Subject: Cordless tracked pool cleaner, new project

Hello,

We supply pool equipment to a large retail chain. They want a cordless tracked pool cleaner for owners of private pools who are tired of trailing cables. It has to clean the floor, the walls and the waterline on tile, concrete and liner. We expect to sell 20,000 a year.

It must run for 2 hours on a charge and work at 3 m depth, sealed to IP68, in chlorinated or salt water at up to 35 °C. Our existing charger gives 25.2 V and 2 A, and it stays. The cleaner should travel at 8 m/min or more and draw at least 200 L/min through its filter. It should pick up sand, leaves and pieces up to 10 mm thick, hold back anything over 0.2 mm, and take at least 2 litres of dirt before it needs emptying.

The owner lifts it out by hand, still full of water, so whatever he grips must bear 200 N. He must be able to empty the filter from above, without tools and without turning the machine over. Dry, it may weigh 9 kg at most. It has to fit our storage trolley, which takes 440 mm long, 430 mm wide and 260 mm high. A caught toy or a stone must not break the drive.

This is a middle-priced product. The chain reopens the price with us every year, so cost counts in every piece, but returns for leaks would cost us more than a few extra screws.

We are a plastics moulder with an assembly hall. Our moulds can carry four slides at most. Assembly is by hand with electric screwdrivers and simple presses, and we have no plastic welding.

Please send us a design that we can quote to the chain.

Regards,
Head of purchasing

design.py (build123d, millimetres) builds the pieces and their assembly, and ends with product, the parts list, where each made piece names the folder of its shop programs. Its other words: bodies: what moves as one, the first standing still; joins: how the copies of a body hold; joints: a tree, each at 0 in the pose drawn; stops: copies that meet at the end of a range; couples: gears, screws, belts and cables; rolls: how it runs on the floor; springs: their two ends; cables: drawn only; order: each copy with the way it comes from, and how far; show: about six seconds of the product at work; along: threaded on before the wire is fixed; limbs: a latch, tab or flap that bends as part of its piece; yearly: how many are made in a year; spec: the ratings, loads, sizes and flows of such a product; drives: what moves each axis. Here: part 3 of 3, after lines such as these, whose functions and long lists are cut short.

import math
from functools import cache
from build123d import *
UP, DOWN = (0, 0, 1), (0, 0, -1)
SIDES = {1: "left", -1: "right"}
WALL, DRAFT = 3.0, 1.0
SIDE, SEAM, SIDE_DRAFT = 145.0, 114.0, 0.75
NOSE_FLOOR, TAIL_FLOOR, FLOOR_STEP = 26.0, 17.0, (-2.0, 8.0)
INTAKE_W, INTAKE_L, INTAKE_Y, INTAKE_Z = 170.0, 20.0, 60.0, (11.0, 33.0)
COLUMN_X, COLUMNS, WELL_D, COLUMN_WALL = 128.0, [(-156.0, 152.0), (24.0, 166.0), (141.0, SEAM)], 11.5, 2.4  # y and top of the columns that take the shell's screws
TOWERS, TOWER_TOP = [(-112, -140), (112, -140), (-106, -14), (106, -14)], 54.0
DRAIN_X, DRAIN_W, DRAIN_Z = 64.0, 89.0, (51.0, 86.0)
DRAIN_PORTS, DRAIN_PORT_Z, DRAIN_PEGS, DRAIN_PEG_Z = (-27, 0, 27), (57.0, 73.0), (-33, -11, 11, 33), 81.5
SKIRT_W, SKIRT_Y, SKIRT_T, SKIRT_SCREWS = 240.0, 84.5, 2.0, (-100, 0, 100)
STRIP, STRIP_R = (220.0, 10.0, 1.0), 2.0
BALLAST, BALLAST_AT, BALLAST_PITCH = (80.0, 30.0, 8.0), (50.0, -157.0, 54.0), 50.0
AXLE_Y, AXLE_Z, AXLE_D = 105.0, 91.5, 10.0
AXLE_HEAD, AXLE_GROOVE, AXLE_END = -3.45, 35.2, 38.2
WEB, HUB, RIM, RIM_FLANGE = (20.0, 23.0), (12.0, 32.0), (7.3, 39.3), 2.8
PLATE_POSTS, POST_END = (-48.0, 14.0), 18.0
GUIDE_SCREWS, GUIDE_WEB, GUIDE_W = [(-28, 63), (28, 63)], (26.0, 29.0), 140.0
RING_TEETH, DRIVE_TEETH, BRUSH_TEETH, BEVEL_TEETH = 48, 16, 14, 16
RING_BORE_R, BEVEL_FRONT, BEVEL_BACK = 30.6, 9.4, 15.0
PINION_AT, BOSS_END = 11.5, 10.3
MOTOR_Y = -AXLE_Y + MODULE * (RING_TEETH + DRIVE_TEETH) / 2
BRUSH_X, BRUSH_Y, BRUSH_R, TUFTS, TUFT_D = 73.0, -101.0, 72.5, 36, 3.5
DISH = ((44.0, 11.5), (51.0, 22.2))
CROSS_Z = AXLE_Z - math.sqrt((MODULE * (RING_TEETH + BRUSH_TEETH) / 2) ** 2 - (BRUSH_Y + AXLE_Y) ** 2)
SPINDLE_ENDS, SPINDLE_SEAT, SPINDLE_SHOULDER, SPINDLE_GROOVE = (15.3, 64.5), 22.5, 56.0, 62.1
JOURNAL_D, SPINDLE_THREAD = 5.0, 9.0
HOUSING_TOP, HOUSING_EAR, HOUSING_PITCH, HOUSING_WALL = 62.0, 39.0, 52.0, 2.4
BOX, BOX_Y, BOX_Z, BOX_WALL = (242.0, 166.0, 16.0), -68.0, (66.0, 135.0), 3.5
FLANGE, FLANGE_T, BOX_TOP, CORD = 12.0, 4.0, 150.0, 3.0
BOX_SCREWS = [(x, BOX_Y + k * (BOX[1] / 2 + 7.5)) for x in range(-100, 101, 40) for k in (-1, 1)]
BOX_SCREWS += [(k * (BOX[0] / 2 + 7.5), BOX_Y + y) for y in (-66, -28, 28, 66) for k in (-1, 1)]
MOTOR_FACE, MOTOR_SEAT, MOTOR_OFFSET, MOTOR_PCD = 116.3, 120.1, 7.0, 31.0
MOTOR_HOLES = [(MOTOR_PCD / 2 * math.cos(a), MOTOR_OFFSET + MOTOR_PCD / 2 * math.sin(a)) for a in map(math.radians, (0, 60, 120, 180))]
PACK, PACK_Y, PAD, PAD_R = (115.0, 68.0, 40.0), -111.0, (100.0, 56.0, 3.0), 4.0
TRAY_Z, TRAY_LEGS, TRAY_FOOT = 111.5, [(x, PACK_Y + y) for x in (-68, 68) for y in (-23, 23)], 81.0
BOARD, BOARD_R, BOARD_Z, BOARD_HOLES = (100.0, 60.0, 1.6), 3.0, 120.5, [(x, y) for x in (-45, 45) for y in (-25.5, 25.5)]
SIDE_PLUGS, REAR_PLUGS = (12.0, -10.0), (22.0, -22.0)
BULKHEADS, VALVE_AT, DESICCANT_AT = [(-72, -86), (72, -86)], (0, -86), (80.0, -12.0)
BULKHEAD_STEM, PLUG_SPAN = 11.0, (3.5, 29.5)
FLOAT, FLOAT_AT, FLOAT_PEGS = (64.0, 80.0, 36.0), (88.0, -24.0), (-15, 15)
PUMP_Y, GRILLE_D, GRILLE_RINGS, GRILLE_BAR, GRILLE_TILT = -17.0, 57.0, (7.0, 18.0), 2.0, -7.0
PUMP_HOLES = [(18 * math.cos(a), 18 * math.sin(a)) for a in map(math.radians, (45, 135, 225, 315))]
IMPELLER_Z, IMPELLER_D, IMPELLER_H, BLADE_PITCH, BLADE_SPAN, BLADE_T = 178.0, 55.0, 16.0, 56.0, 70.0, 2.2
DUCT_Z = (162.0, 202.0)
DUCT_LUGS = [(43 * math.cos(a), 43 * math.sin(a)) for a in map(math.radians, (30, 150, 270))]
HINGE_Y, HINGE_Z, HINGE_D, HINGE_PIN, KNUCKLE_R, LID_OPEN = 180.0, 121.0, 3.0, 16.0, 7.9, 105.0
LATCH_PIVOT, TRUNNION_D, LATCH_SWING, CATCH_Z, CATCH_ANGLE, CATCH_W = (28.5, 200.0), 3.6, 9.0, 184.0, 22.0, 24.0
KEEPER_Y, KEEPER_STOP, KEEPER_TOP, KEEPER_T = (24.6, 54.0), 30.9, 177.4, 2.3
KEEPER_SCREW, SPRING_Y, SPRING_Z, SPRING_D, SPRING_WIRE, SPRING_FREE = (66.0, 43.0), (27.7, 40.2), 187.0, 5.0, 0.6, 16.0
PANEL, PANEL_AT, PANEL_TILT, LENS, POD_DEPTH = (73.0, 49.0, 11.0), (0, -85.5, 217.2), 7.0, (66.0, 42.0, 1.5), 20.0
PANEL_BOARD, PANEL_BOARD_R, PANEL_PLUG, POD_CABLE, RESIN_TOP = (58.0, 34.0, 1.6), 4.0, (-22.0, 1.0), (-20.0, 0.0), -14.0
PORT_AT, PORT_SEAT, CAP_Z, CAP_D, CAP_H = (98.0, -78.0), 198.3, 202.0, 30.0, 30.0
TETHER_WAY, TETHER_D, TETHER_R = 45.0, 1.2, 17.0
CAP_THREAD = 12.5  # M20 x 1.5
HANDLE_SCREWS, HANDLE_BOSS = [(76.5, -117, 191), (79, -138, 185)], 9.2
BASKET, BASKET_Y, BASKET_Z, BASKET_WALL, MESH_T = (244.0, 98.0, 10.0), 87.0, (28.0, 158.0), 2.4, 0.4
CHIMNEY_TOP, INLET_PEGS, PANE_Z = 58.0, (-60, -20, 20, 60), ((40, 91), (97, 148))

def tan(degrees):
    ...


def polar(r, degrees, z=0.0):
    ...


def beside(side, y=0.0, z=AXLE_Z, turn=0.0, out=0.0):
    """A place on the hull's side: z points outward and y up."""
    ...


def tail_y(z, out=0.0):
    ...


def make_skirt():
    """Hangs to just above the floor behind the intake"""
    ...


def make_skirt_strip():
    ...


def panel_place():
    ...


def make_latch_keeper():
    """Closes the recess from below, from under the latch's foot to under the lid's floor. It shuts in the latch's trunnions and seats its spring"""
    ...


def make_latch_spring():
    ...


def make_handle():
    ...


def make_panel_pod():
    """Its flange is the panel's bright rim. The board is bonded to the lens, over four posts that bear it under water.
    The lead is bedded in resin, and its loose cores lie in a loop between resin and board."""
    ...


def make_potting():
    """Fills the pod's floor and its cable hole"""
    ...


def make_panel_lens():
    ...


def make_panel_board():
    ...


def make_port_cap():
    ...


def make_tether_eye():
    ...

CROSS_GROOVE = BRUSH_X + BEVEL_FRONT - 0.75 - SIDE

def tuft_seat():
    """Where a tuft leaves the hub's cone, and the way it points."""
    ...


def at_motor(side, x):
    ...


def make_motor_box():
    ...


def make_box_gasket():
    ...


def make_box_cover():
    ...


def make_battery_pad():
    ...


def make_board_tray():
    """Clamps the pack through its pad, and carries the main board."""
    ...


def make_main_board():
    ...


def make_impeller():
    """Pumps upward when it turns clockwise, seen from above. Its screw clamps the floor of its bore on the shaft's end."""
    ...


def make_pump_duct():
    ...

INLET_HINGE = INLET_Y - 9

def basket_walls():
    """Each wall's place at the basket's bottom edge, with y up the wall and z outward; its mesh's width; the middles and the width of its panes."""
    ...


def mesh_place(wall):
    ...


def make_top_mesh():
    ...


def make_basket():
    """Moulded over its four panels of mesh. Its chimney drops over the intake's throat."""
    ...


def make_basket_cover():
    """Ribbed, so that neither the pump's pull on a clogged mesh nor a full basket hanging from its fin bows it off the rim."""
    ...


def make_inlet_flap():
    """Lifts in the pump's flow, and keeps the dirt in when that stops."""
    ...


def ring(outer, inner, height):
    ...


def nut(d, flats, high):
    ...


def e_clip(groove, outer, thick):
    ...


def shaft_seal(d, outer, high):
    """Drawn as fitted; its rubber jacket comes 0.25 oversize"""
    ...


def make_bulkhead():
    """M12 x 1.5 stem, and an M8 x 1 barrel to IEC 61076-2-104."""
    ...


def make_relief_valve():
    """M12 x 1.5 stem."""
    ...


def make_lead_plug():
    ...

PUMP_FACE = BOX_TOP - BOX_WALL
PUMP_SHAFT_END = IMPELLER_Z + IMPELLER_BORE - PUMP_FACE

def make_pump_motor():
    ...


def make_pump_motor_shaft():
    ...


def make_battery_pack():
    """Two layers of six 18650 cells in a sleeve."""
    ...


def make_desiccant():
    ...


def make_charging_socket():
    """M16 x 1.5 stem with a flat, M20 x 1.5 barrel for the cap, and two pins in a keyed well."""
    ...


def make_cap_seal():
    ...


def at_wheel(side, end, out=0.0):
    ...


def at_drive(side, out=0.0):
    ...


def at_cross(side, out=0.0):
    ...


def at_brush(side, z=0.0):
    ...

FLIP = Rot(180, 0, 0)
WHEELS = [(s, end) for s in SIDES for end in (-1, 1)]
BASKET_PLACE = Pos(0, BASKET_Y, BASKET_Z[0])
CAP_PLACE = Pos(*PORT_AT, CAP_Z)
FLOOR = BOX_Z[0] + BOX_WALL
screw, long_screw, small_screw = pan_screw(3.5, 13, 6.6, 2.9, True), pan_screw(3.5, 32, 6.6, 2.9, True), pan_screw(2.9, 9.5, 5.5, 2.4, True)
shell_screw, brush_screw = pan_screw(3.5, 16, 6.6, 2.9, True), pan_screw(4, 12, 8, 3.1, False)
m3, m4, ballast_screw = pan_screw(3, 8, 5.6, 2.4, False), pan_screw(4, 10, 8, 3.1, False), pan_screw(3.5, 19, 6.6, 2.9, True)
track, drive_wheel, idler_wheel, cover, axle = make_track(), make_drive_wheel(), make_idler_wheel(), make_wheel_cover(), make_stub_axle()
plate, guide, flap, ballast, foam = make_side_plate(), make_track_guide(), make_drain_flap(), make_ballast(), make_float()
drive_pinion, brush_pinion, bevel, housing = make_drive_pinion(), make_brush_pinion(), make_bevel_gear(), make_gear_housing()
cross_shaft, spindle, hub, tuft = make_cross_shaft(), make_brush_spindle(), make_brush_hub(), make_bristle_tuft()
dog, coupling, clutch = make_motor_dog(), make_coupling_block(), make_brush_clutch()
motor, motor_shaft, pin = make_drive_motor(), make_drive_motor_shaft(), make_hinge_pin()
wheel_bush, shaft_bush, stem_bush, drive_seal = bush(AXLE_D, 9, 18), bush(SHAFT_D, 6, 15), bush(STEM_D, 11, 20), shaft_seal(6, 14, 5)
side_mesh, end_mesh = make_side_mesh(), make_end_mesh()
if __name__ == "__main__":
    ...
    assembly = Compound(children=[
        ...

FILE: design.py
        make_latch_keeper(),  # Latch keeper-1
        Pos(0, SPRING_Y[1], SPRING_Z) * Rot(90, 0, 0) * make_latch_spring(),  # Latch spring-1
        *[Pos(s * KEEPER_SCREW[0], KEEPER_SCREW[1], KEEPER_TOP - KEEPER_T) * FLIP * small_screw for s in SIDES],  # Keeper screw
        *[beside(s, HINGE_Y, HINGE_Z, out=-HINGE_PIN - 0.3) * pin for s in SIDES],  # Hinge pin
        make_handle(),  # Handle-1
        *[Pos(s * x, y, z - WALL) * FLIP * screw for s in SIDES for x, y, z in HANDLE_SCREWS],  # Handle screw
        *[Pos(s * COLUMN_X, y, top - WALL) * FLIP * shell_screw for s in SIDES for y, top in COLUMNS],  # Shell screw
        panel_place() * make_panel_pod(),  # Panel pod-1
        panel_place() * make_potting(),  # Potting-1
        panel_place() * Pos(0, 0, -LENS[2]) * make_panel_lens(),  # Panel lens-1
        panel_place() * Pos(0, 0, -LENS[2]) * FLIP * make_panel_board(),  # Panel board-1
        Pos(*PORT_AT, PORT_SEAT) * make_charging_socket(),  # Charging socket-1
        Pos(*PORT_AT, PORT_SEAT - WALL) * FLIP * nut(16, 24, 8),  # Socket nut-1
        CAP_PLACE * Pos(0, 0, 0.6) * make_cap_seal(),  # Cap seal-1
        CAP_PLACE * make_port_cap(),  # Port cap-1
        CAP_PLACE * Pos(0, 0, CAP_H) * Rot(0, 0, TETHER_WAY) * make_tether_eye(),  # Tether eye-1
        *[Pos(s * DRAIN_X, 0) * flap for s in SIDES],  # Drain flap
        Pos(0, SKIRT_Y, TAIL_FLOOR) * make_skirt(),  # Skirt-1
        Pos(0, SKIRT_Y, TAIL_FLOOR - SKIRT_T - STRIP[2]) * make_skirt_strip(),  # Skirt strip-1
        *[Pos(x, SKIRT_Y, TAIL_FLOOR - SKIRT_T - STRIP[2]) * FLIP * screw for x in SKIRT_SCREWS],  # Skirt screw
        *[Pos(s * BALLAST_AT[0], *BALLAST_AT[1:]) * ballast for s in SIDES],  # Ballast
        *[Pos(s * BALLAST_AT[0] + k * BALLAST_PITCH / 2, BALLAST_AT[1], BALLAST_AT[2] + BALLAST[2]) * ballast_screw for s in SIDES for k in (-1, 1)],  # Ballast screw
        *[beside(s) * track for s in SIDES],  # Track
        *[at_wheel(s, -1) * drive_wheel for s in SIDES],  # Drive wheel
        *[at_wheel(s, 1) * idler_wheel for s in SIDES],  # Idler wheel
        *[at_wheel(s, end) * cover for s, end in WHEELS],  # Wheel cover
        *[at_wheel(s, end, z) * turn * wheel_bush for s, end in WHEELS for z, turn in zip(HUB, (FLIP, Rot()))],  # Wheel bush
        *[beside(s, end * AXLE_Y) * axle for s, end in WHEELS],  # Stub axle
        *[beside(s, end * AXLE_Y, out=AXLE_GROOVE - 2) * ring(20, 10.5, 2) for s, end in WHEELS],  # Axle washer
        *[beside(s, end * AXLE_Y, turn=-90, out=AXLE_GROOVE) * e_clip(8, 16, 1) for s, end in WHEELS],  # Axle clip
        *[beside(s) * plate for s in SIDES],  # Side plate
        *[beside(s, 0, AXLE_Z + z, out=-WALL - (SEAM - AXLE_Z - z + 3.3) * tan(SIDE_DRAFT)) * FLIP * long_screw for s in SIDES for z in PLATE_POSTS],  # Plate screw
        *[beside(s) * guide for s in SIDES],  # Track guide
        *[beside(s) * Pos(x, y, GUIDE_WEB[0]) * FLIP * screw for s in SIDES for x, y in GUIDE_SCREWS],  # Guide screw
        *[beside(s, MOTOR_Y, out=BOSS_END) * stem_bush for s in SIDES],  # Pinion bush
        *[at_drive(s) * drive_pinion for s in SIDES],  # Drive pinion
        *[at_drive(s) * dog for s in SIDES],  # Motor dog
        *[at_drive(s) * coupling for s in SIDES],  # Coupling block
        *[at_cross(s) * brush_pinion for s in SIDES],  # Brush pinion
        *[at_cross(s) * cross_shaft for s in SIDES],  # Cross shaft
        *[at_cross(s, BRUSH_X - SIDE) * FLIP * bevel for s in SIDES],  # Shaft bevel
        *[beside(s, BRUSH_Y, CROSS_Z, -90, CROSS_GROOVE) * e_clip(6, 12, 0.7) for s in SIDES],  # Shaft clip
        *[beside(s, BRUSH_Y, CROSS_Z, out=z) * turn * shaft_bush for s in SIDES for z, turn in ((BOSS_END, Rot()), (BRUSH_X + BEVEL_BACK + 1.15 - SIDE, FLIP))],  # Shaft bush
        *[Pos(s * BRUSH_X, BRUSH_Y, NOSE_FLOOR + WALL) * shaft_bush for s in SIDES],  # Spindle bush
        *[at_brush(s, CROSS_Z) * bevel for s in SIDES],  # Spindle bevel
        *[at_brush(s) * spindle for s in SIDES],  # Brush spindle
        *[Pos(s * BRUSH_X, BRUSH_Y, SPINDLE_GROOVE) * Rot(0, 0, 90) * e_clip(4, 9, 0.7) for s in SIDES],  # Spindle clip
        *[Pos(s * BRUSH_X, BRUSH_Y) * Rot(0, 0, 90 - 90 * s) * housing for s in SIDES],  # Gear housing

        *[Pos(s * BRUSH_X, BRUSH_Y + k * HOUSING_PITCH / 2, HOUSING_EAR + WALL) * screw for s in SIDES for k in (-1, 1)],  # Housing screw
        *[at_brush(s) * hub for s in SIDES],  # Brush hub
        *[at_brush(s) * Rot(0, 0, 360 * k / TUFTS) * tuft for s in SIDES for k in range(TUFTS)],  # Bristle tuft
        *[at_brush(s) * clutch for s in SIDES],  # Brush clutch
        *[at_brush(s, DISH[0][1] - 1.1) * ring(12, 4.3, 1) for s in SIDES],  # Brush washer
        *[at_brush(s, DISH[0][1] - 1.1) * FLIP * brush_screw for s in SIDES],  # Brush screw
        make_motor_box(),  # Motor box-1
        Pos(0, 0, BOX_Z[1] - 1.15) * make_box_gasket(),  # Box gasket-1
        make_box_cover(),  # Box cover-1
        *[Pos(x, y, BOX_Z[1] + FLANGE_T) * screw for x, y in BOX_SCREWS],  # Cover screw
        *[Pos(x, y, TOWER_TOP - WALL) * FLIP * screw for x, y in TOWERS],  # Foot screw
        *[at_motor(s, MOTOR_FACE) * motor for s in SIDES],  # Drive motor
        *[at_drive(s, MOTOR_FACE - SIDE) * motor_shaft for s in SIDES],  # Drive motor shaft
        *[at_motor(s, MOTOR_FACE + 6.5) * drive_seal for s in SIDES],  # Drive seal
        *[at_motor(s, MOTOR_SEAT) * Pos(x, y) * m3 for s in SIDES for x, y in MOTOR_HOLES],  # Motor screw
        Pos(0, PUMP_Y, PUMP_FACE) * make_pump_motor(),  # Pump motor-1
        Pos(0, PUMP_Y, PUMP_FACE) * make_pump_motor_shaft(),  # Pump motor shaft-1
        Pos(0, PUMP_Y, PUMP_FACE + 3.2) * shaft_seal(8, 19, 7),  # Pump seal-1
        *[Pos(x, PUMP_Y + y, BOX_TOP) * m4 for x, y in PUMP_HOLES],  # Pump screw
        Pos(0, PUMP_Y, IMPELLER_Z) * make_impeller(),  # Impeller-1
        Pos(0, PUMP_Y, IMPELLER_Z + IMPELLER_H) * m3,  # Impeller screw-1
        Pos(0, PUMP_Y) * make_pump_duct(),  # Pump duct-1
        *[Pos(x, PUMP_Y + y, DUCT_Z[0] + WALL) * screw for x, y in DUCT_LUGS],  # Duct screw
        Pos(*BULKHEADS[0], BOX_TOP) * make_bulkhead(),  # Panel bulkhead-1
        Pos(*BULKHEADS[1], BOX_TOP) * make_bulkhead(),  # Charger bulkhead-1
        Pos(*VALVE_AT, BOX_TOP) * make_relief_valve(),  # Relief valve-1
        *[Pos(x, y, PUMP_FACE) * FLIP * nut(12, 18, 6) for x, y in BULKHEADS + [VALVE_AT]],  # Bulkhead nut
        Pos(*BULKHEADS[0], BOX_TOP) * make_lead_plug(),  # Panel plug-1
        Pos(*BULKHEADS[1], BOX_TOP) * make_lead_plug(),  # Charger plug-1
        *[Pos(s * FLOAT_AT[0], FLOAT_AT[1], BOX_TOP) * foam for s in SIDES],  # Float
        Pos(0, PACK_Y, FLOOR) * make_battery_pack(),  # Battery pack-1
        Pos(0, PACK_Y, FLOOR + PACK[2] - 0.5) * make_battery_pad(),  # Battery pad-1
        make_board_tray(),  # Board tray-1
        *[Pos(x, y, TRAY_FOOT + WALL) * screw for x, y in TRAY_LEGS],  # Tray screw
        Pos(0, PACK_Y, BOARD_Z) * make_main_board(),  # Main board-1
        *[Pos(x, PACK_Y + y, BOARD_Z + BOARD[2]) * small_screw for x, y in BOARD_HOLES],  # Board screw
        Pos(*DESICCANT_AT, FLOOR) * make_desiccant(),  # Desiccant-1
        BASKET_PLACE * make_basket(),  # Basket-1
        *[BASKET_PLACE * mesh_place(wall[0]) * side_mesh for wall in basket_walls()[::2]],  # Side mesh
        *[BASKET_PLACE * mesh_place(wall[0]) * end_mesh for wall in basket_walls()[1::2]],  # End mesh
        Pos(0, BASKET_Y, BASKET_Z[1]) * make_basket_cover(),  # Basket cover-1
        Pos(0, BASKET_Y, BASKET_Z[1]) * make_top_mesh(),  # Top mesh-1
        Pos(0, BASKET_Y + INLET_HINGE, CHIMNEY_TOP) * make_inlet_flap(),  # Inlet flap-1
    ])


# ---------------------------------------------------------------- the product
def copies(name, *numbers):
    return [f"{name}-{n}" for n in numbers]


def run(name, first, count):
    return copies(name, *range(first, first + count))


def made(name, material, finish, **more):
    return {name: {"folder": name.lower().replace(" ", "_"), "material": material, "finish": finish, **more}}


def bought(name, what, material=None, finish=None, **more):
    return {name: {"bought": what, **({"material": material, "finish": finish} if material else {}), **more}}


def thread(male, d, pitch, start, end):
    return {"male": male, "d": d, "pitch": pitch, "from": list(start), "to": list(end)}


def put(names, way=None, travel=None, **more):
    return {"put": [names] if isinstance(names, str) else names, **({"from": list(way), "travel": travel} if way else {}), **more}


def cable(d, finish, *points):
    return {"d": d, "finish": finish, "through": [[body, list(at), list(way)] for body, at, way in points]}


BLACK, GRAPHITE, SILVER, TEAL, WHITE = "#26262b plastic", "#3c3b42 plastic", "#b9b8bf paint", "#62cdbd plastic", "#e8e6df plastic"
STEEL, STAINLESS, SINTERED = "stainless steel", "stainless steel 316", "sintered stainless steel"
DRIVE_MOTOR = "brushless gear motor 37GB-3650 24 V 8 W 50:1 63 rpm 0.6 N m, with Hall sensors, built-in driver limited to 1.5 N m, and a 6 x 21 shaft flatted at its end"
PUMP_MOTOR = "brushless pump motor 50 mm 24 V 45 W 3000 rpm 0.14 N m, on two 608 bearings, with Hall sensors, built-in driver and a stepped 8 x 45 shaft"
SCREW = "TAPPING 3.5x13"
LEADS = (("Panel", 4), ("Charger", 3))  # unlike pole counts, so that the plugs can't be swapped

pieces = {}
for entry in [
    made("Hull", "ABS", GRAPHITE), made("Shell", "ABS", SILVER), made("Lid", "ABS", SILVER), made("Latch", "ABS", TEAL), made("Latch keeper", "ABS", TEAL),
    made("Latch spring", "stainless steel 304", STEEL), made("Handle", "ABS", BLACK), made("Panel pod", "ABS", "#e2e0e6 paint"), made("Panel lens", "PC", "#4b5260 plastic"),
    made("Panel board", "FR4", "green"), made("Port cap", "ABS", TEAL, threads=[thread(False, 20, 1.5, (0, 0, 1.2), (0, 0, CAP_THREAD))]), made("Tether eye", "TPE", "black rubber"),
    made("Drain flap", "silicone", "#d9d4d0 rubber"), made("Skirt", "rubber EPDM", "black rubber"), made("Skirt strip", STAINLESS, STEEL), made("Ballast", STAINLESS, STEEL),
    made("Track", "rubber EPDM", "#3a3b40 rubber"), made("Drive wheel", "acetal (POM)", BLACK), made("Idler wheel", "acetal (POM)", BLACK), made("Wheel cover", "ABS", GRAPHITE),
    made("Stub axle", STAINLESS, STEEL), made("Side plate", "ABS", GRAPHITE), made("Track guide", "acetal (POM)", BLACK),
    made("Motor dog", SINTERED, STEEL), made("Coupling block", "acetal (POM)", WHITE), made("Brush clutch", "acetal (POM)", WHITE),
    made("Drive pinion", STAINLESS, STEEL), made("Brush pinion", SINTERED, STEEL), made("Shaft bevel", "PBT-GF30", WHITE), made("Spindle bevel", "acetal (POM)", WHITE),
    made("Cross shaft", STAINLESS, STEEL), made("Brush spindle", STAINLESS, STEEL, threads=[thread(False, 4, 0.7, (0, 0, SPINDLE_ENDS[0]), (0, 0, SPINDLE_ENDS[0] + SPINDLE_THREAD))]),
    made("Gear housing", "acetal (POM)", BLACK), made("Brush hub", "PP", BLACK), made("Motor box", "PC-ABS V0", BLACK), made("Box cover", "PC-ABS V0", BLACK),
    made("Box gasket", "silicone", "#c8502a rubber"), made("Battery pad", "foam", "dark grey"), made("Board tray", "PC-ABS V0", WHITE), made("Main board", "FR4", "green"),
    made("Impeller", "PP-GF30", BLACK), made("Pump duct", "ABS", BLACK), made("Float", "foam", "white"),
    made("Basket", "PP", WHITE), made("Basket cover", "PP", WHITE), made("Inlet flap", "silicone", "black rubber"),
    *(made(name, "fabric", "#c9cbce fabric") for name in ("Side mesh", "End mesh", "Top mesh")),  # polyester filter mesh of 180 microns
    bought("Drive motor", DRIVE_MOTOR, "steel", STEEL, grams=400, threads=[thread(False, 3, 0.5, (x, y, 0), (x, y, -6)) for x, y in MOTOR_HOLES]),
    bought("Drive motor shaft", DRIVE_MOTOR, STAINLESS, STEEL, grams=8),
    bought("Pump motor", PUMP_MOTOR, "steel", STEEL, grams=560, threads=[thread(False, 4, 0.7, (x, y, 0), (x, y, -8)) for x, y in PUMP_HOLES]),
    bought("Pump motor shaft", PUMP_MOTOR, STAINLESS, STEEL, grams=40, threads=[thread(False, 3, 0.5, (0, 0, PUMP_SHAFT_END), (0, 0, PUMP_SHAFT_END - 8))]),
    bought("Battery pack", "lithium-ion pack 6S2P 18650 22.2 V 6.4 Ah 142 Wh, with protection board and thermistor", "PVC", "#2a62b8 plastic", grams=640),
    bought("Charging socket", "potted IP68 charging socket, 2 poles 30 V 5 A, keyed", "PA6", BLACK, grams=18,
           threads=[thread(True, 16, 1.5, (0, 0, 0), (0, 0, -12)), thread(True, 20, 1.5, (0, 0, CAP_Z - PORT_SEAT), (0, 0, CAP_Z - PORT_SEAT + 10))]),
    bought("Drive seal", "twin-lip shaft seal 6 x 14 x 5 NBR, stainless spring", "rubber NBR", "black rubber", grams=1.5),
    bought("Pump seal", "twin-lip shaft seal 8 x 19 x 7 NBR, stainless spring", "rubber NBR", "black rubber", grams=3),
    bought("Wheel bush", "flanged polymer plain bearing 10 x 12 x 10", "acetal (POM)", WHITE, grams=0.7),
    bought("Pinion bush", "flanged polymer plain bearing 12 x 14 x 12", "acetal (POM)", WHITE, grams=1.0),
    *(bought(name, "flanged polymer plain bearing 8 x 10 x 7", "acetal (POM)", WHITE, grams=0.4) for name in ("Shaft bush", "Spindle bush")),
    bought("Bristle tuft", "tuft of nylon bristles, 0.3 mm", "PA6", "#1c1c1e plastic", grams=0.6), bought("Desiccant", "silica gel bag 10 g", "fabric", "white", grams=10),
    bought("Motor screw", "stainless pan-head sealing screw M3 x 8, with an O-ring under its head", STAINLESS, STEEL, grams=0.8, threads=[thread(True, 3, 0.5, (0, 0, 0), (0, 0, -8))]),
    bought("Pump screw", "stainless pan-head sealing screw M4 x 10, with an O-ring under its head", STAINLESS, STEEL, grams=1.9, threads=[thread(True, 4, 0.7, (0, 0, 0), (0, 0, -10))]),
    *(bought(name, f"stainless pan-head screw M{d} x {length} to ISO 7045, with a nylon locking patch", STAINLESS, STEEL, grams=grams, threads=[thread(True, d, pitch, (0, 0, 0), (0, 0, -length))])
      for name, d, pitch, length, grams in (("Brush screw", 4, 0.7, 12, 2.1), ("Impeller screw", 3, 0.5, 8, 0.8))),
    *(bought(f"{lead} bulkhead", f"IP68 bulkhead connector M8, {poles} poles 3 A, potted, with an O-ring under its flange and a pigtail", STAINLESS, STEEL, grams=14,
             threads=[thread(True, 12, 1.5, (0, 0, 0), (0, 0, -BULKHEAD_STEM)), thread(True, 8, 1, (0, 0, PLUG_SPAN[0]), (0, 0, PLUG_SPAN[0] + 7))]) for lead, poles in LEADS),
    *(bought(f"{lead} plug", f"moulded IP68 cable plug M8, {poles} poles 3 A, with a coupling nut", "brass", BLACK, grams=6,
             threads=[thread(False, 8, 1, (0, 0, PLUG_SPAN[0]), (0, 0, PLUG_SPAN[0] + 7.5))]) for lead, poles in LEADS),
    bought("Cap seal", "ORING 20x1.5"), bought("Potting", "epoxy potting resin", "epoxy", BLACK, grams=13),
    bought("Relief valve", "IP68 enclosure pressure relief valve M12 x 1.5, bore 8, opens outward at 0.2 bar and reseats, with an O-ring under its flange", STAINLESS, STEEL, grams=14,
           threads=[thread(True, 12, 1.5, (0, 0, 0), (0, 0, -BULKHEAD_STEM))]),
    bought("Hinge pin", "stainless grooved pin 3 x 16 to ISO 8745", STAINLESS, STEEL, grams=0.9),
    bought("Brush washer", "stainless large washer 4.3 x 12 x 1 to ISO 7093", STAINLESS, STEEL, grams=0.8),
    *(bought(name, what, STAINLESS, STEEL) for name, what in [
        ("Socket nut", "ISO4035 M16x1.5"), ("Bulkhead nut", "ISO4035 M12x1.5"), ("Axle washer", "ISO7089 M10"), ("Axle clip", "DIN6799 8"),
        ("Shaft clip", "DIN6799 6"), ("Spindle clip", "DIN6799 4"), ("Ballast screw", "TAPPING 3.5x19"), ("Plate screw", "TAPPING 3.5x32"), ("Shell screw", "TAPPING 3.5x16"),
        ("Keeper screw", "TAPPING 2.9x9.5"), ("Board screw", "TAPPING 2.9x9.5"),
        *((f"{what} screw", SCREW) for what in ("Handle", "Skirt", "Guide", "Housing", "Cover", "Foot", "Duct", "Tray"))]),
]:
    pieces.update(entry)

X_AXIS = [1, 0, 0]
bodies = {"hull": ["Hull-1"], "impeller": ["Pump motor shaft-1", "Impeller-1", "Impeller screw-1"], "lid": ["Lid-1", "Latch keeper-1", *run("Keeper screw", 1, 2)], "latch": ["Latch-1"],
          "basket": ["Basket-1", "Basket cover-1", "Inlet flap-1", "Top mesh-1", *run("Side mesh", 1, 2), *run("End mesh", 1, 2)], "cap": ["Port cap-1", "Tether eye-1"]}
joints = [
    {"name": "impeller", "type": "hinge", "on": "hull", "moves": "impeller", "at": [0, PUMP_Y, IMPELLER_Z], "axis": DOWN},
    {"name": "lid", "type": "hinge", "on": "hull", "moves": "lid", "at": [0, HINGE_Y, HINGE_Z], "axis": [-1, 0, 0], "range": [0, LID_OPEN], "after": {"latch": LATCH_SWING}},
    {"name": "latch", "type": "hinge", "on": "lid", "moves": "latch", "at": [0, *LATCH_PIVOT], "axis": X_AXIS, "range": [0, LATCH_SWING]},
    {"name": "basket", "type": "slide", "on": "hull", "moves": "basket", "at": [0, BASKET_Y, BASKET_Z[0]], "axis": UP, "range": [0, 200], "comes_out": True, "holds_by": "hand", "after": {"latch": LATCH_SWING, "lid": LID_OPEN}},
    {"name": "cap", "type": "screw", "on": "hull", "moves": "cap", "at": [*PORT_AT, CAP_Z], "axis": UP, "pitch": 1.5, "range": [0, 2520], "comes_out": True},
]
joins = [["Potting-1", "Panel pod-1", "glue"], ["Pump seal-1", "Box cover-1", "press"], ["Desiccant-1", "Motor box-1", "clamp"], ["Battery pad-1", "Board tray-1", "glue"], ["Panel pod-1", "Shell-1", "glue"], ["Panel lens-1", "Panel pod-1", "glue"],
         ["Panel board-1", "Panel lens-1", "glue"], ["Tether eye-1", "Port cap-1", "snap"], ["Basket cover-1", "Basket-1", "snap"], ["Inlet flap-1", "Basket-1", "snap"],
         ["Basket cover-1", "Top mesh-1", "overmould"], *(["Basket-1", name, "overmould"] for name in run("Side mesh", 1, 2) + run("End mesh", 1, 2))]
couples, tyres = [], []
# Speeds are those at the pack's 22.2 V: 2,770 rpm and about 250 L/min at the pump, 19 rpm and 0.16 m/s at the tracks, 66 rpm at the brushes.
# On a fuller pack the controller holds the pump to this speed.
drives = [{"joint": "impeller", "by": ["Pump motor-1", "Pump motor shaft-1"], "rated": 0.14, "peak": 0.3, "speed": 16600}]
box_steps, coupling_steps, hull_steps, wheel_steps, last_steps = [], [], [], [], []
for n, (s, side) in enumerate(SIDES.items(), 1):
    out, inward = (s, 0, 0), (-s, 0, 0)
    for k, (end, name, wheel_name) in enumerate(((-1, "track", "Drive wheel"), (1, "idler", "Idler wheel"))):
        w = 2 * n - 1 + k
        disc, bushes = f"{wheel_name}-{n}", run("Wheel bush", 2 * w - 1, 2)
        bodies[f"{side} {wheel_name.lower()}"] = [disc, f"Wheel cover-{w}", *bushes]
        joints.append({"name": f"{side} {name}", "type": "hinge", "on": "hull", "moves": f"{side} {wheel_name.lower()}", "at": [s * (SIDE + WEB[0]), end * AXLE_Y, AXLE_Z], "axis": X_AXIS})
        joins += [[f"Wheel cover-{w}", disc, "snap"], [f"Stub axle-{w}", "Hull-1", "press"], *([b, disc, "press"] for b in bushes)]
        tyres.append([f"{side} {name}", disc])
        hull_steps.append(put(f"Stub axle-{w}", inward, 50))
        wheel_steps += [{"group": f"wheel {w}", "steps": [put(disc), put(bushes[0], inward, 20), put(bushes[1], out, 20)]}, put(f"@wheel {w}", out, 45),
                        put(f"Axle washer-{w}", out, 15), put(f"Axle clip-{w}", UP, 14)]
        last_steps.append(put(f"Wheel cover-{w}", out, 30))
    tufts = run("Bristle tuft", (n - 1) * TUFTS + 1, TUFTS)
    bodies[f"{side} motor"] = [f"Drive motor shaft-{n}", f"Motor dog-{n}", f"Coupling block-{n}", f"Drive pinion-{n}"]
    bodies[f"{side} cross shaft"] = [f"Cross shaft-{n}", f"Brush pinion-{n}", f"Shaft bevel-{n}", f"Shaft clip-{n}"]
    bodies[f"{side} brush"] = [f"Brush spindle-{n}", f"Spindle bevel-{n}", f"Spindle clip-{n}", f"Brush clutch-{n}", f"Brush hub-{n}", f"Brush washer-{n}", f"Brush screw-{n}", *tufts]
    joints += [{"name": f"{side} {name}", "type": "hinge", "on": "hull", "moves": f"{side} {name}", "at": at, "axis": axis} for name, at, axis in (
        ("motor", [s * SIDE, MOTOR_Y, AXLE_Z], X_AXIS), ("cross shaft", [s * SIDE, BRUSH_Y, CROSS_Z], X_AXIS), ("brush", [s * BRUSH_X, BRUSH_Y, NOSE_FLOOR], UP))]
    couples += [{"follows": f"{side} motor", "drive": f"{side} track", "ratio": -RING_TEETH / DRIVE_TEETH, "between": [f"Drive pinion-{n}", f"Drive wheel-{n}"]},
                {"follows": f"{side} idler", "drive": f"{side} track", "between": [f"Idler wheel-{n}", f"Drive wheel-{n}"], "belt": f"Track-{n}"},
                {"follows": f"{side} cross shaft", "drive": f"{side} track", "ratio": -RING_TEETH / BRUSH_TEETH, "between": [f"Brush pinion-{n}", f"Drive wheel-{n}"]},
                {"follows": f"{side} brush", "drive": f"{side} cross shaft", "ratio": s, "between": [f"Spindle bevel-{n}", f"Shaft bevel-{n}"]}]
    drives.append({"joint": f"{side} track", "by": [f"Drive motor-{n}", f"Drive motor shaft-{n}"], "rated": 1.6, "peak": 4, "speed": 116})
    joins += [[f"Pinion bush-{n}", "Hull-1", "press"], [f"Brush pinion-{n}", f"Cross shaft-{n}", "press"], [f"Drive seal-{n}", "Motor box-1", "press"],
              [f"Hinge pin-{n}", "Shell-1", "press"], [f"Drain flap-{n}", "Hull-1", "snap"], [f"Float-{n}", "Box cover-1", "press"],
              *([b, "Hull-1", "press"] for b in [f"Spindle bush-{n}", *run("Shaft bush", 2 * n - 1, 2)]), *([t, f"Brush hub-{n}", "press"] for t in tufts)]
    box_steps += [put(f"Drive seal-{n}", out, 12), put([f"Drive motor-{n}", f"Drive motor shaft-{n}"], path=[[-27 * s, 0, 0], [0, 0, 70]]), put(run("Motor screw", 4 * n - 3, 4), out, 25)]
    coupling_steps += [put(f"Motor dog-{n}", out, 12), put(f"Coupling block-{n}", out, 12)]
    hull_steps += [put(f"Pinion bush-{n}", out, 15), put(f"Shaft bush-{2 * n - 1}", out, 12), put(f"Shaft bush-{2 * n}", path=[[-8 * s, 0, 0], [0, 0, 90]]), put(f"Spindle bush-{n}", UP, 100),
                   {"group": f"{side} cross shaft", "steps": [put(f"Cross shaft-{n}"), put(f"Brush pinion-{n}", out, 15)]}, put(f"@{side} cross shaft", out, 90),
                   put(f"Shaft bevel-{n}", path=[[-10 * s, 0, 0], [0, 0, 100]]), put(f"Shaft clip-{n}", UP, 90), put(f"Spindle bevel-{n}", path=[[-10 * s, 0, 0], [0, 0, 100]]),
                   put(f"Brush spindle-{n}", DOWN, 60), put(f"Gear housing-{n}", UP, 100), put(run("Housing screw", 2 * n - 1, 2), UP, 90), put(f"Spindle clip-{n}", (0, -1, 0), 12),
                   {"group": f"{side} plate", "steps": [put(f"Side plate-{n}"), put(f"Track guide-{n}", inward, 25), put(run("Guide screw", 2 * n - 1, 2), inward, 30)]},
                   put(f"@{side} plate", out, 20), put(run("Plate screw", 2 * n - 1, 2), inward, 40)]
    last_steps.insert(0, put(f"Track-{n}", in_place="wound"))  # stretched on over the rims by hand
    last_steps += [{"group": f"{side} brush", "steps": [put(f"Brush hub-{n}"), *(put(t, (at_brush(s) * Rot(0, 0, 360 * k / TUFTS) * Pos(tuft_seat()[1])).position - at_brush(s).position, 12) for k, t in enumerate(tufts)),
                                                         put(f"Brush clutch-{n}", UP, 15)]},
                   put(f"@{side} brush", DOWN, 20), put(f"Brush washer-{n}", DOWN, 15), put(f"Brush screw-{n}", DOWN, 20)]

PANEL_UP = (0, -math.sin(math.radians(PANEL_TILT)), math.cos(math.radians(PANEL_TILT)))
order = [
    put("Hull-1"), *hull_steps, put(run("Ballast", 1, 2), UP, 90), put(run("Ballast screw", 1, 4), UP, 90), put(run("Drain flap", 1, 2), (0, 1, 0), 15),
    put("Skirt-1", DOWN, 15), put("Skirt strip-1", DOWN, 20), put(run("Skirt screw", 1, 3), DOWN, 25),
    {"group": "box", "steps": [
        put("Motor box-1"), *box_steps, put("Desiccant-1", UP, 70), put("Battery pack-1", UP, 70), put("Battery pad-1", UP, 30), put("Board tray-1", UP, 60), put(run("Tray screw", 1, 4), UP, 70),
        put("Main board-1", UP, 30), put(run("Board screw", 1, 4), UP, 30), put("Box gasket-1", UP, 10),
        {"group": "cover", "steps": [put("Box cover-1"), put("Pump seal-1", UP, 15), put(["Pump motor-1", "Pump motor shaft-1"], DOWN, 65), put(run("Pump screw", 1, 4), UP, 25),
                                     put(["Panel bulkhead-1", "Charger bulkhead-1", "Relief valve-1"], UP, 20), put(run("Bulkhead nut", 1, 3), DOWN, 20)]},
        put("@cover", UP, 65), put(run("Cover screw", 1, len(BOX_SCREWS)), UP, 30), put("Impeller-1", UP, 20), put("Impeller screw-1", UP, 15),
        put("Pump duct-1", UP, 40), put(run("Duct screw", 1, 3), UP, 55), put(run("Float", 1, 2), UP, 20), *coupling_steps]},
    put("@box", UP, 120), put("Drive pinion-1", (1, 0, 0), 40), put("Drive pinion-2", (-1, 0, 0), 40), put(run("Foot screw", 1, 4), DOWN, 50),
    # The plugs come on the leads of the panel and the charging socket, and are screwed on while the shell is held over the hull
    put(["Panel plug-1", "Charger plug-1"], UP, 15),
    {"group": "shell", "steps": [
        put("Shell-1"), put("Handle-1", UP, 25), put(run("Handle screw", 1, 4), DOWN, 30),
        {"group": "panel", "steps": [put("Panel pod-1"), put("Potting-1", in_place="poured"),
                                     {"group": "lens", "steps": [put("Panel lens-1"), put("Panel board-1", -Vector(PANEL_UP), 10)]}, put("@lens", PANEL_UP, 10)]},
        put("@panel", PANEL_UP, 25),
        put("Charging socket-1", UP, 25), put("Socket nut-1", DOWN, 25), put("Cap seal-1", UP, 15),
        {"group": "cap", "steps": [put("Port cap-1"), put("Tether eye-1", UP, 6)]}, put("@cap", UP, 15),
        put("Lid-1", (0, 1, 0), 170), put("Hinge pin-1", (1, 0, 0), 20), put("Hinge pin-2", (-1, 0, 0), 20),
        put("Latch-1", DOWN, 95), put("Latch spring-1", DOWN, 80), put("Latch keeper-1", DOWN, 90), put(run("Keeper screw", 1, 2), DOWN, 80)]},
    {"group": "basket", "steps": [put("Basket-1"), *(put(name, path=[polar(1.5, a + 90), [0, 0, 125]]) for name, a in (("Side mesh-1", 0), ("End mesh-1", 90), ("Side mesh-2", 180), ("End mesh-2", 270))),
                                  put("Inlet flap-1", UP, 110), {"group": "basket cover", "steps": [put("Basket cover-1"), put("Top mesh-1", DOWN, 10)]}, put("@basket cover", UP, 15)]},
    put("@basket", UP, 150), put("@shell", UP, 100), put(run("Shell screw", 1, 2 * len(COLUMNS)), DOWN, 170), *wheel_steps, *last_steps,
]

PLUG_Z = BOARD_Z + BOARD[2] + 3.5


def by_cap(r, z):
    return Vector(*PORT_AT, z) + polar(r, TETHER_WAY)


def in_pod(x, y, z):
    return (panel_place() * Pos(x, y, z)).position


def pigtail(side, at):
    """From the main board, back over the drive motor and round to the bulkhead."""
    plug, z = PACK_Y + SIDE_PLUGS[1], PLUG_Z - 1
    loop = [((side * 86, plug, z), (side, 0, 0)), ((side * 108, plug + 22, z), (0, 1, 0)), ((side * 108, -20, z), (0, 1, 0)), ((side * 90, -2, z), (-side, 0, 0)),
            ((at[0], -20, z), (0, -1, 0)), ((at[0], at[1] + 15, z), (0, -1, 0)), ((*at, BOX_TOP - BULKHEAD_STEM), UP)]
    return [("hull", *stop) for stop in [((side * BOARD[0] / 2, plug, PLUG_Z), (side, 0, 0)), *loop]]


def lead_loop(side, at):
    return [("hull", (*at, BOX_TOP + PLUG_SPAN[1]), UP), ("hull", (side * 63, -96, 191), (-side, -1.1, 0)), ("hull", (side * 49, -118, 174), (-0.2 * side, -1, -0.7))]


# Supply. Battery rail: the pack, 22.2 V (25.2 V full), 3 A running and 6 A peak, on J1 through fuse F1 (7.5 A); its thermistor comes in on J1 too.
# Charging: 25.2 V 2 A from the socket, through the left bulkhead to J2, fuse F2, switch Q3 and diode D1; the controller U2 turns Q3 on only between 0 and 45 C.
# Logic rail: 3.3 V 0.1 A from converter U1. Switched off, the robot draws about 60 uA and waits for its touch key; a tenth of the pack lasts over a year.
# Motor rail: the battery rail behind switch Q1, which U2 opens on the power key, on charge, out of water and at a stall.
# Left and right drive motor (0.4 A, 1.2 A peak) on J3 and J4, pump motor (2 A, 3 A peak, over shunt R9, read by amplifier U4) on J5: five cores each, for supply, return,
# speed and direction to the motor's own driver, and its Hall pulses back. Inertial sensor U3 is on the board. Touch keys and lights: J6, through the right bulkhead.
# The three leads from the box's cover are 230 to 280 long and lie in loops, so that they are plugged in with the cover standing on edge behind the box.
# The two outer leads have a loop for lifting the shell, and the panel lead's loose cores one for lifting the lens. The tether is knotted under the shell.
cables = [
    cable(4, "red rubber", ("hull", (REAR_PLUGS[0], PACK_Y + PACK[1] / 2, FLOOR + 28), (0, 1, 0)), ("hull", (REAR_PLUGS[0], -60, 111.5), UP), ("hull", (REAR_PLUGS[0], PACK_Y + BOARD[1] / 2, PLUG_Z), (0, -1, 0))),
    cable(3.5, "black rubber", ("hull", (-25, PUMP_Y, 100), (-1, 0, 0)), ("hull", (-60, 2, 100), (-1, 0, 0)), ("hull", (-90, 2, 102), (-1, 0, 0)), ("hull", (-106, -14, 104), (0, -1, 0)),
          ("hull", (-90, -30, 106), (1, 0, 0)), ("hull", (-50, -30, 112), (1, 0, 0.2)), ("hull", (REAR_PLUGS[1], -60, 124), (0, -1, 0.2)), ("hull", (REAR_PLUGS[1], PACK_Y + BOARD[1] / 2, PLUG_Z), (0, -1, 0))),
    *(cable(3, "black rubber", ("hull", (s * 44, MOTOR_Y, AXLE_Z + MOTOR_OFFSET + 18), UP), ("hull", (s * 56, MOTOR_Y - 8, PLUG_Z), (s, -1, 0)), ("hull", (s * 65, -85, PLUG_Z), (0, -1, 0)),
            ("hull", (s * BOARD[0] / 2, PACK_Y + SIDE_PLUGS[0], PLUG_Z), (-s, 0, 0))) for s in SIDES),
    *(cable(3.5, "black rubber", *pigtail(s, at)) for s, at in zip((-1, 1), BULKHEADS)),
    cable(3.5, "black rubber", *lead_loop(-1, BULKHEADS[0]), ("hull", (-25, -142, 163), (1, 0, 0)), ("hull", (-6, -116, 162), (-0.3, 1, 0)), ("hull", in_pod(*POD_CABLE, -POD_DEPTH - 8), PANEL_UP),
          ("hull", in_pod(*POD_CABLE, RESIN_TOP), PANEL_UP)),
    cable(1.6, "white rubber", ("hull", in_pod(*POD_CABLE, RESIN_TOP), (1, 1, 1.2)), ("hull", in_pod(0, 11, -10), (1, 0, 0)), ("hull", in_pod(22, 0, -10), (0, -1, 0)),
          ("hull", in_pod(6, -10, -9), (-1, 0, 0.1)), ("hull", in_pod(PANEL_PLUG[0] + 2.5, -PANEL_PLUG[1], -5.5), (-1, 0, 0))),
    cable(3.5, "black rubber", *lead_loop(1, BULKHEADS[1]), ("hull", (68, -146, 165), (1, 0, 0)), ("hull", (PORT_AT[0], -122, 168), (0, 1, 0.2)),
          ("hull", (PORT_AT[0], PORT_AT[1] - 6.5, PORT_SEAT - 15.5), (0, 1, 0))),
    cable(TETHER_D, "black rubber", ("cap", by_cap(10.5, CAP_Z + CAP_H + 0.8), polar(1, TETHER_WAY)), ("hull", by_cap(32, 219), DOWN),
          ("hull", by_cap(TETHER_R, CAP_Z - 1), DOWN), ("hull", by_cap(TETHER_R, PORT_SEAT - WALL), DOWN)),
]

product = {
    "name": "Cordless tracked pool cleaner",
    "yearly": 20000,
    "pieces": pieces, "bodies": bodies, "joins": joins, "joints": joints, "couples": couples, "drives": drives, "cables": cables, "order": order,
    "stops": [{"joint": "lid", "at": 0, "between": ["Lid-1", "Shell-1"]}, {"joint": "lid", "at": LID_OPEN, "between": ["Lid-1", "Shell-1"]},
              {"joint": "latch", "at": 0, "between": ["Latch-1", "Latch keeper-1"]}, {"joint": "latch", "at": LATCH_SWING, "between": ["Latch-1", "Latch keeper-1"]}],
    "springs": [{"copy": "Latch spring-1", "from": ["lid", [0, SPRING_Y[1], SPRING_Z]], "to": ["latch", [0, SPRING_Y[0], SPRING_Z]]}],
    "limbs": [*({"name": f"{side} drain", "of": f"Drain flap-{n}", "box": [[-50, 160, DRAIN_Z[0] - 1], [50, 195, DRAIN_PORT_Z[1] + 4]], "at": [0, tail_y(DRAIN_PORT_Z[1] + 4, 0.75), DRAIN_PORT_Z[1] + 4],
                 "axis": X_AXIS, "range": [0, 60]} for n, side in enumerate(SIDES.values(), 1)),
              {"name": "inlet flap", "of": "Inlet flap-1", "box": [[-95, 4, -0.5], [95, 30, 3]], "at": [0, BASKET_Y + INLET_HINGE + 4, CHIMNEY_TOP + 0.6], "axis": X_AXIS, "range": [0, 60]}],
    "rolls": {"along": [0, -1, 0], "wheels": tyres, "driven_by": "left track"},
    "show": [{"move": {"left track": 250, "impeller": 2160, "inlet flap": 50}, "seconds": 2.2, "steady": True},
             {"move": {"left track": 130, "impeller": 3240, "inlet flap": 0}, "seconds": 1, "steady": True},
             {"move": {"latch": LATCH_SWING, "left drain": 40, "right drain": 40}, "seconds": 0.4},
             {"move": {"lid": LID_OPEN, "left drain": 0, "right drain": 0}, "seconds": 1.2}, {"move": {"basket": 150}, "seconds": 1.2}],
    "spec": {"size": [380, 390, None], "grams": 7800, "volts": 22.2, "watts": 65, "ip": 68, "run_hours": 2,
             "loads": [{"on": "Handle-1", "newtons": 200, "way": [0, -0.6, 0.8]}, {"joint": "lid", "newtons": 50}, {"in": "Motor box-1", "bar": 0.3}],
             "flows": [{"of": "water", "bar": 0.03, "in": [0, INTAKE_Y, INTAKE_Z[0] + 2], "out": [0, PUMP_Y, DUCT_Z[1] + 7], "open": {"inlet flap": 50}}]},
}
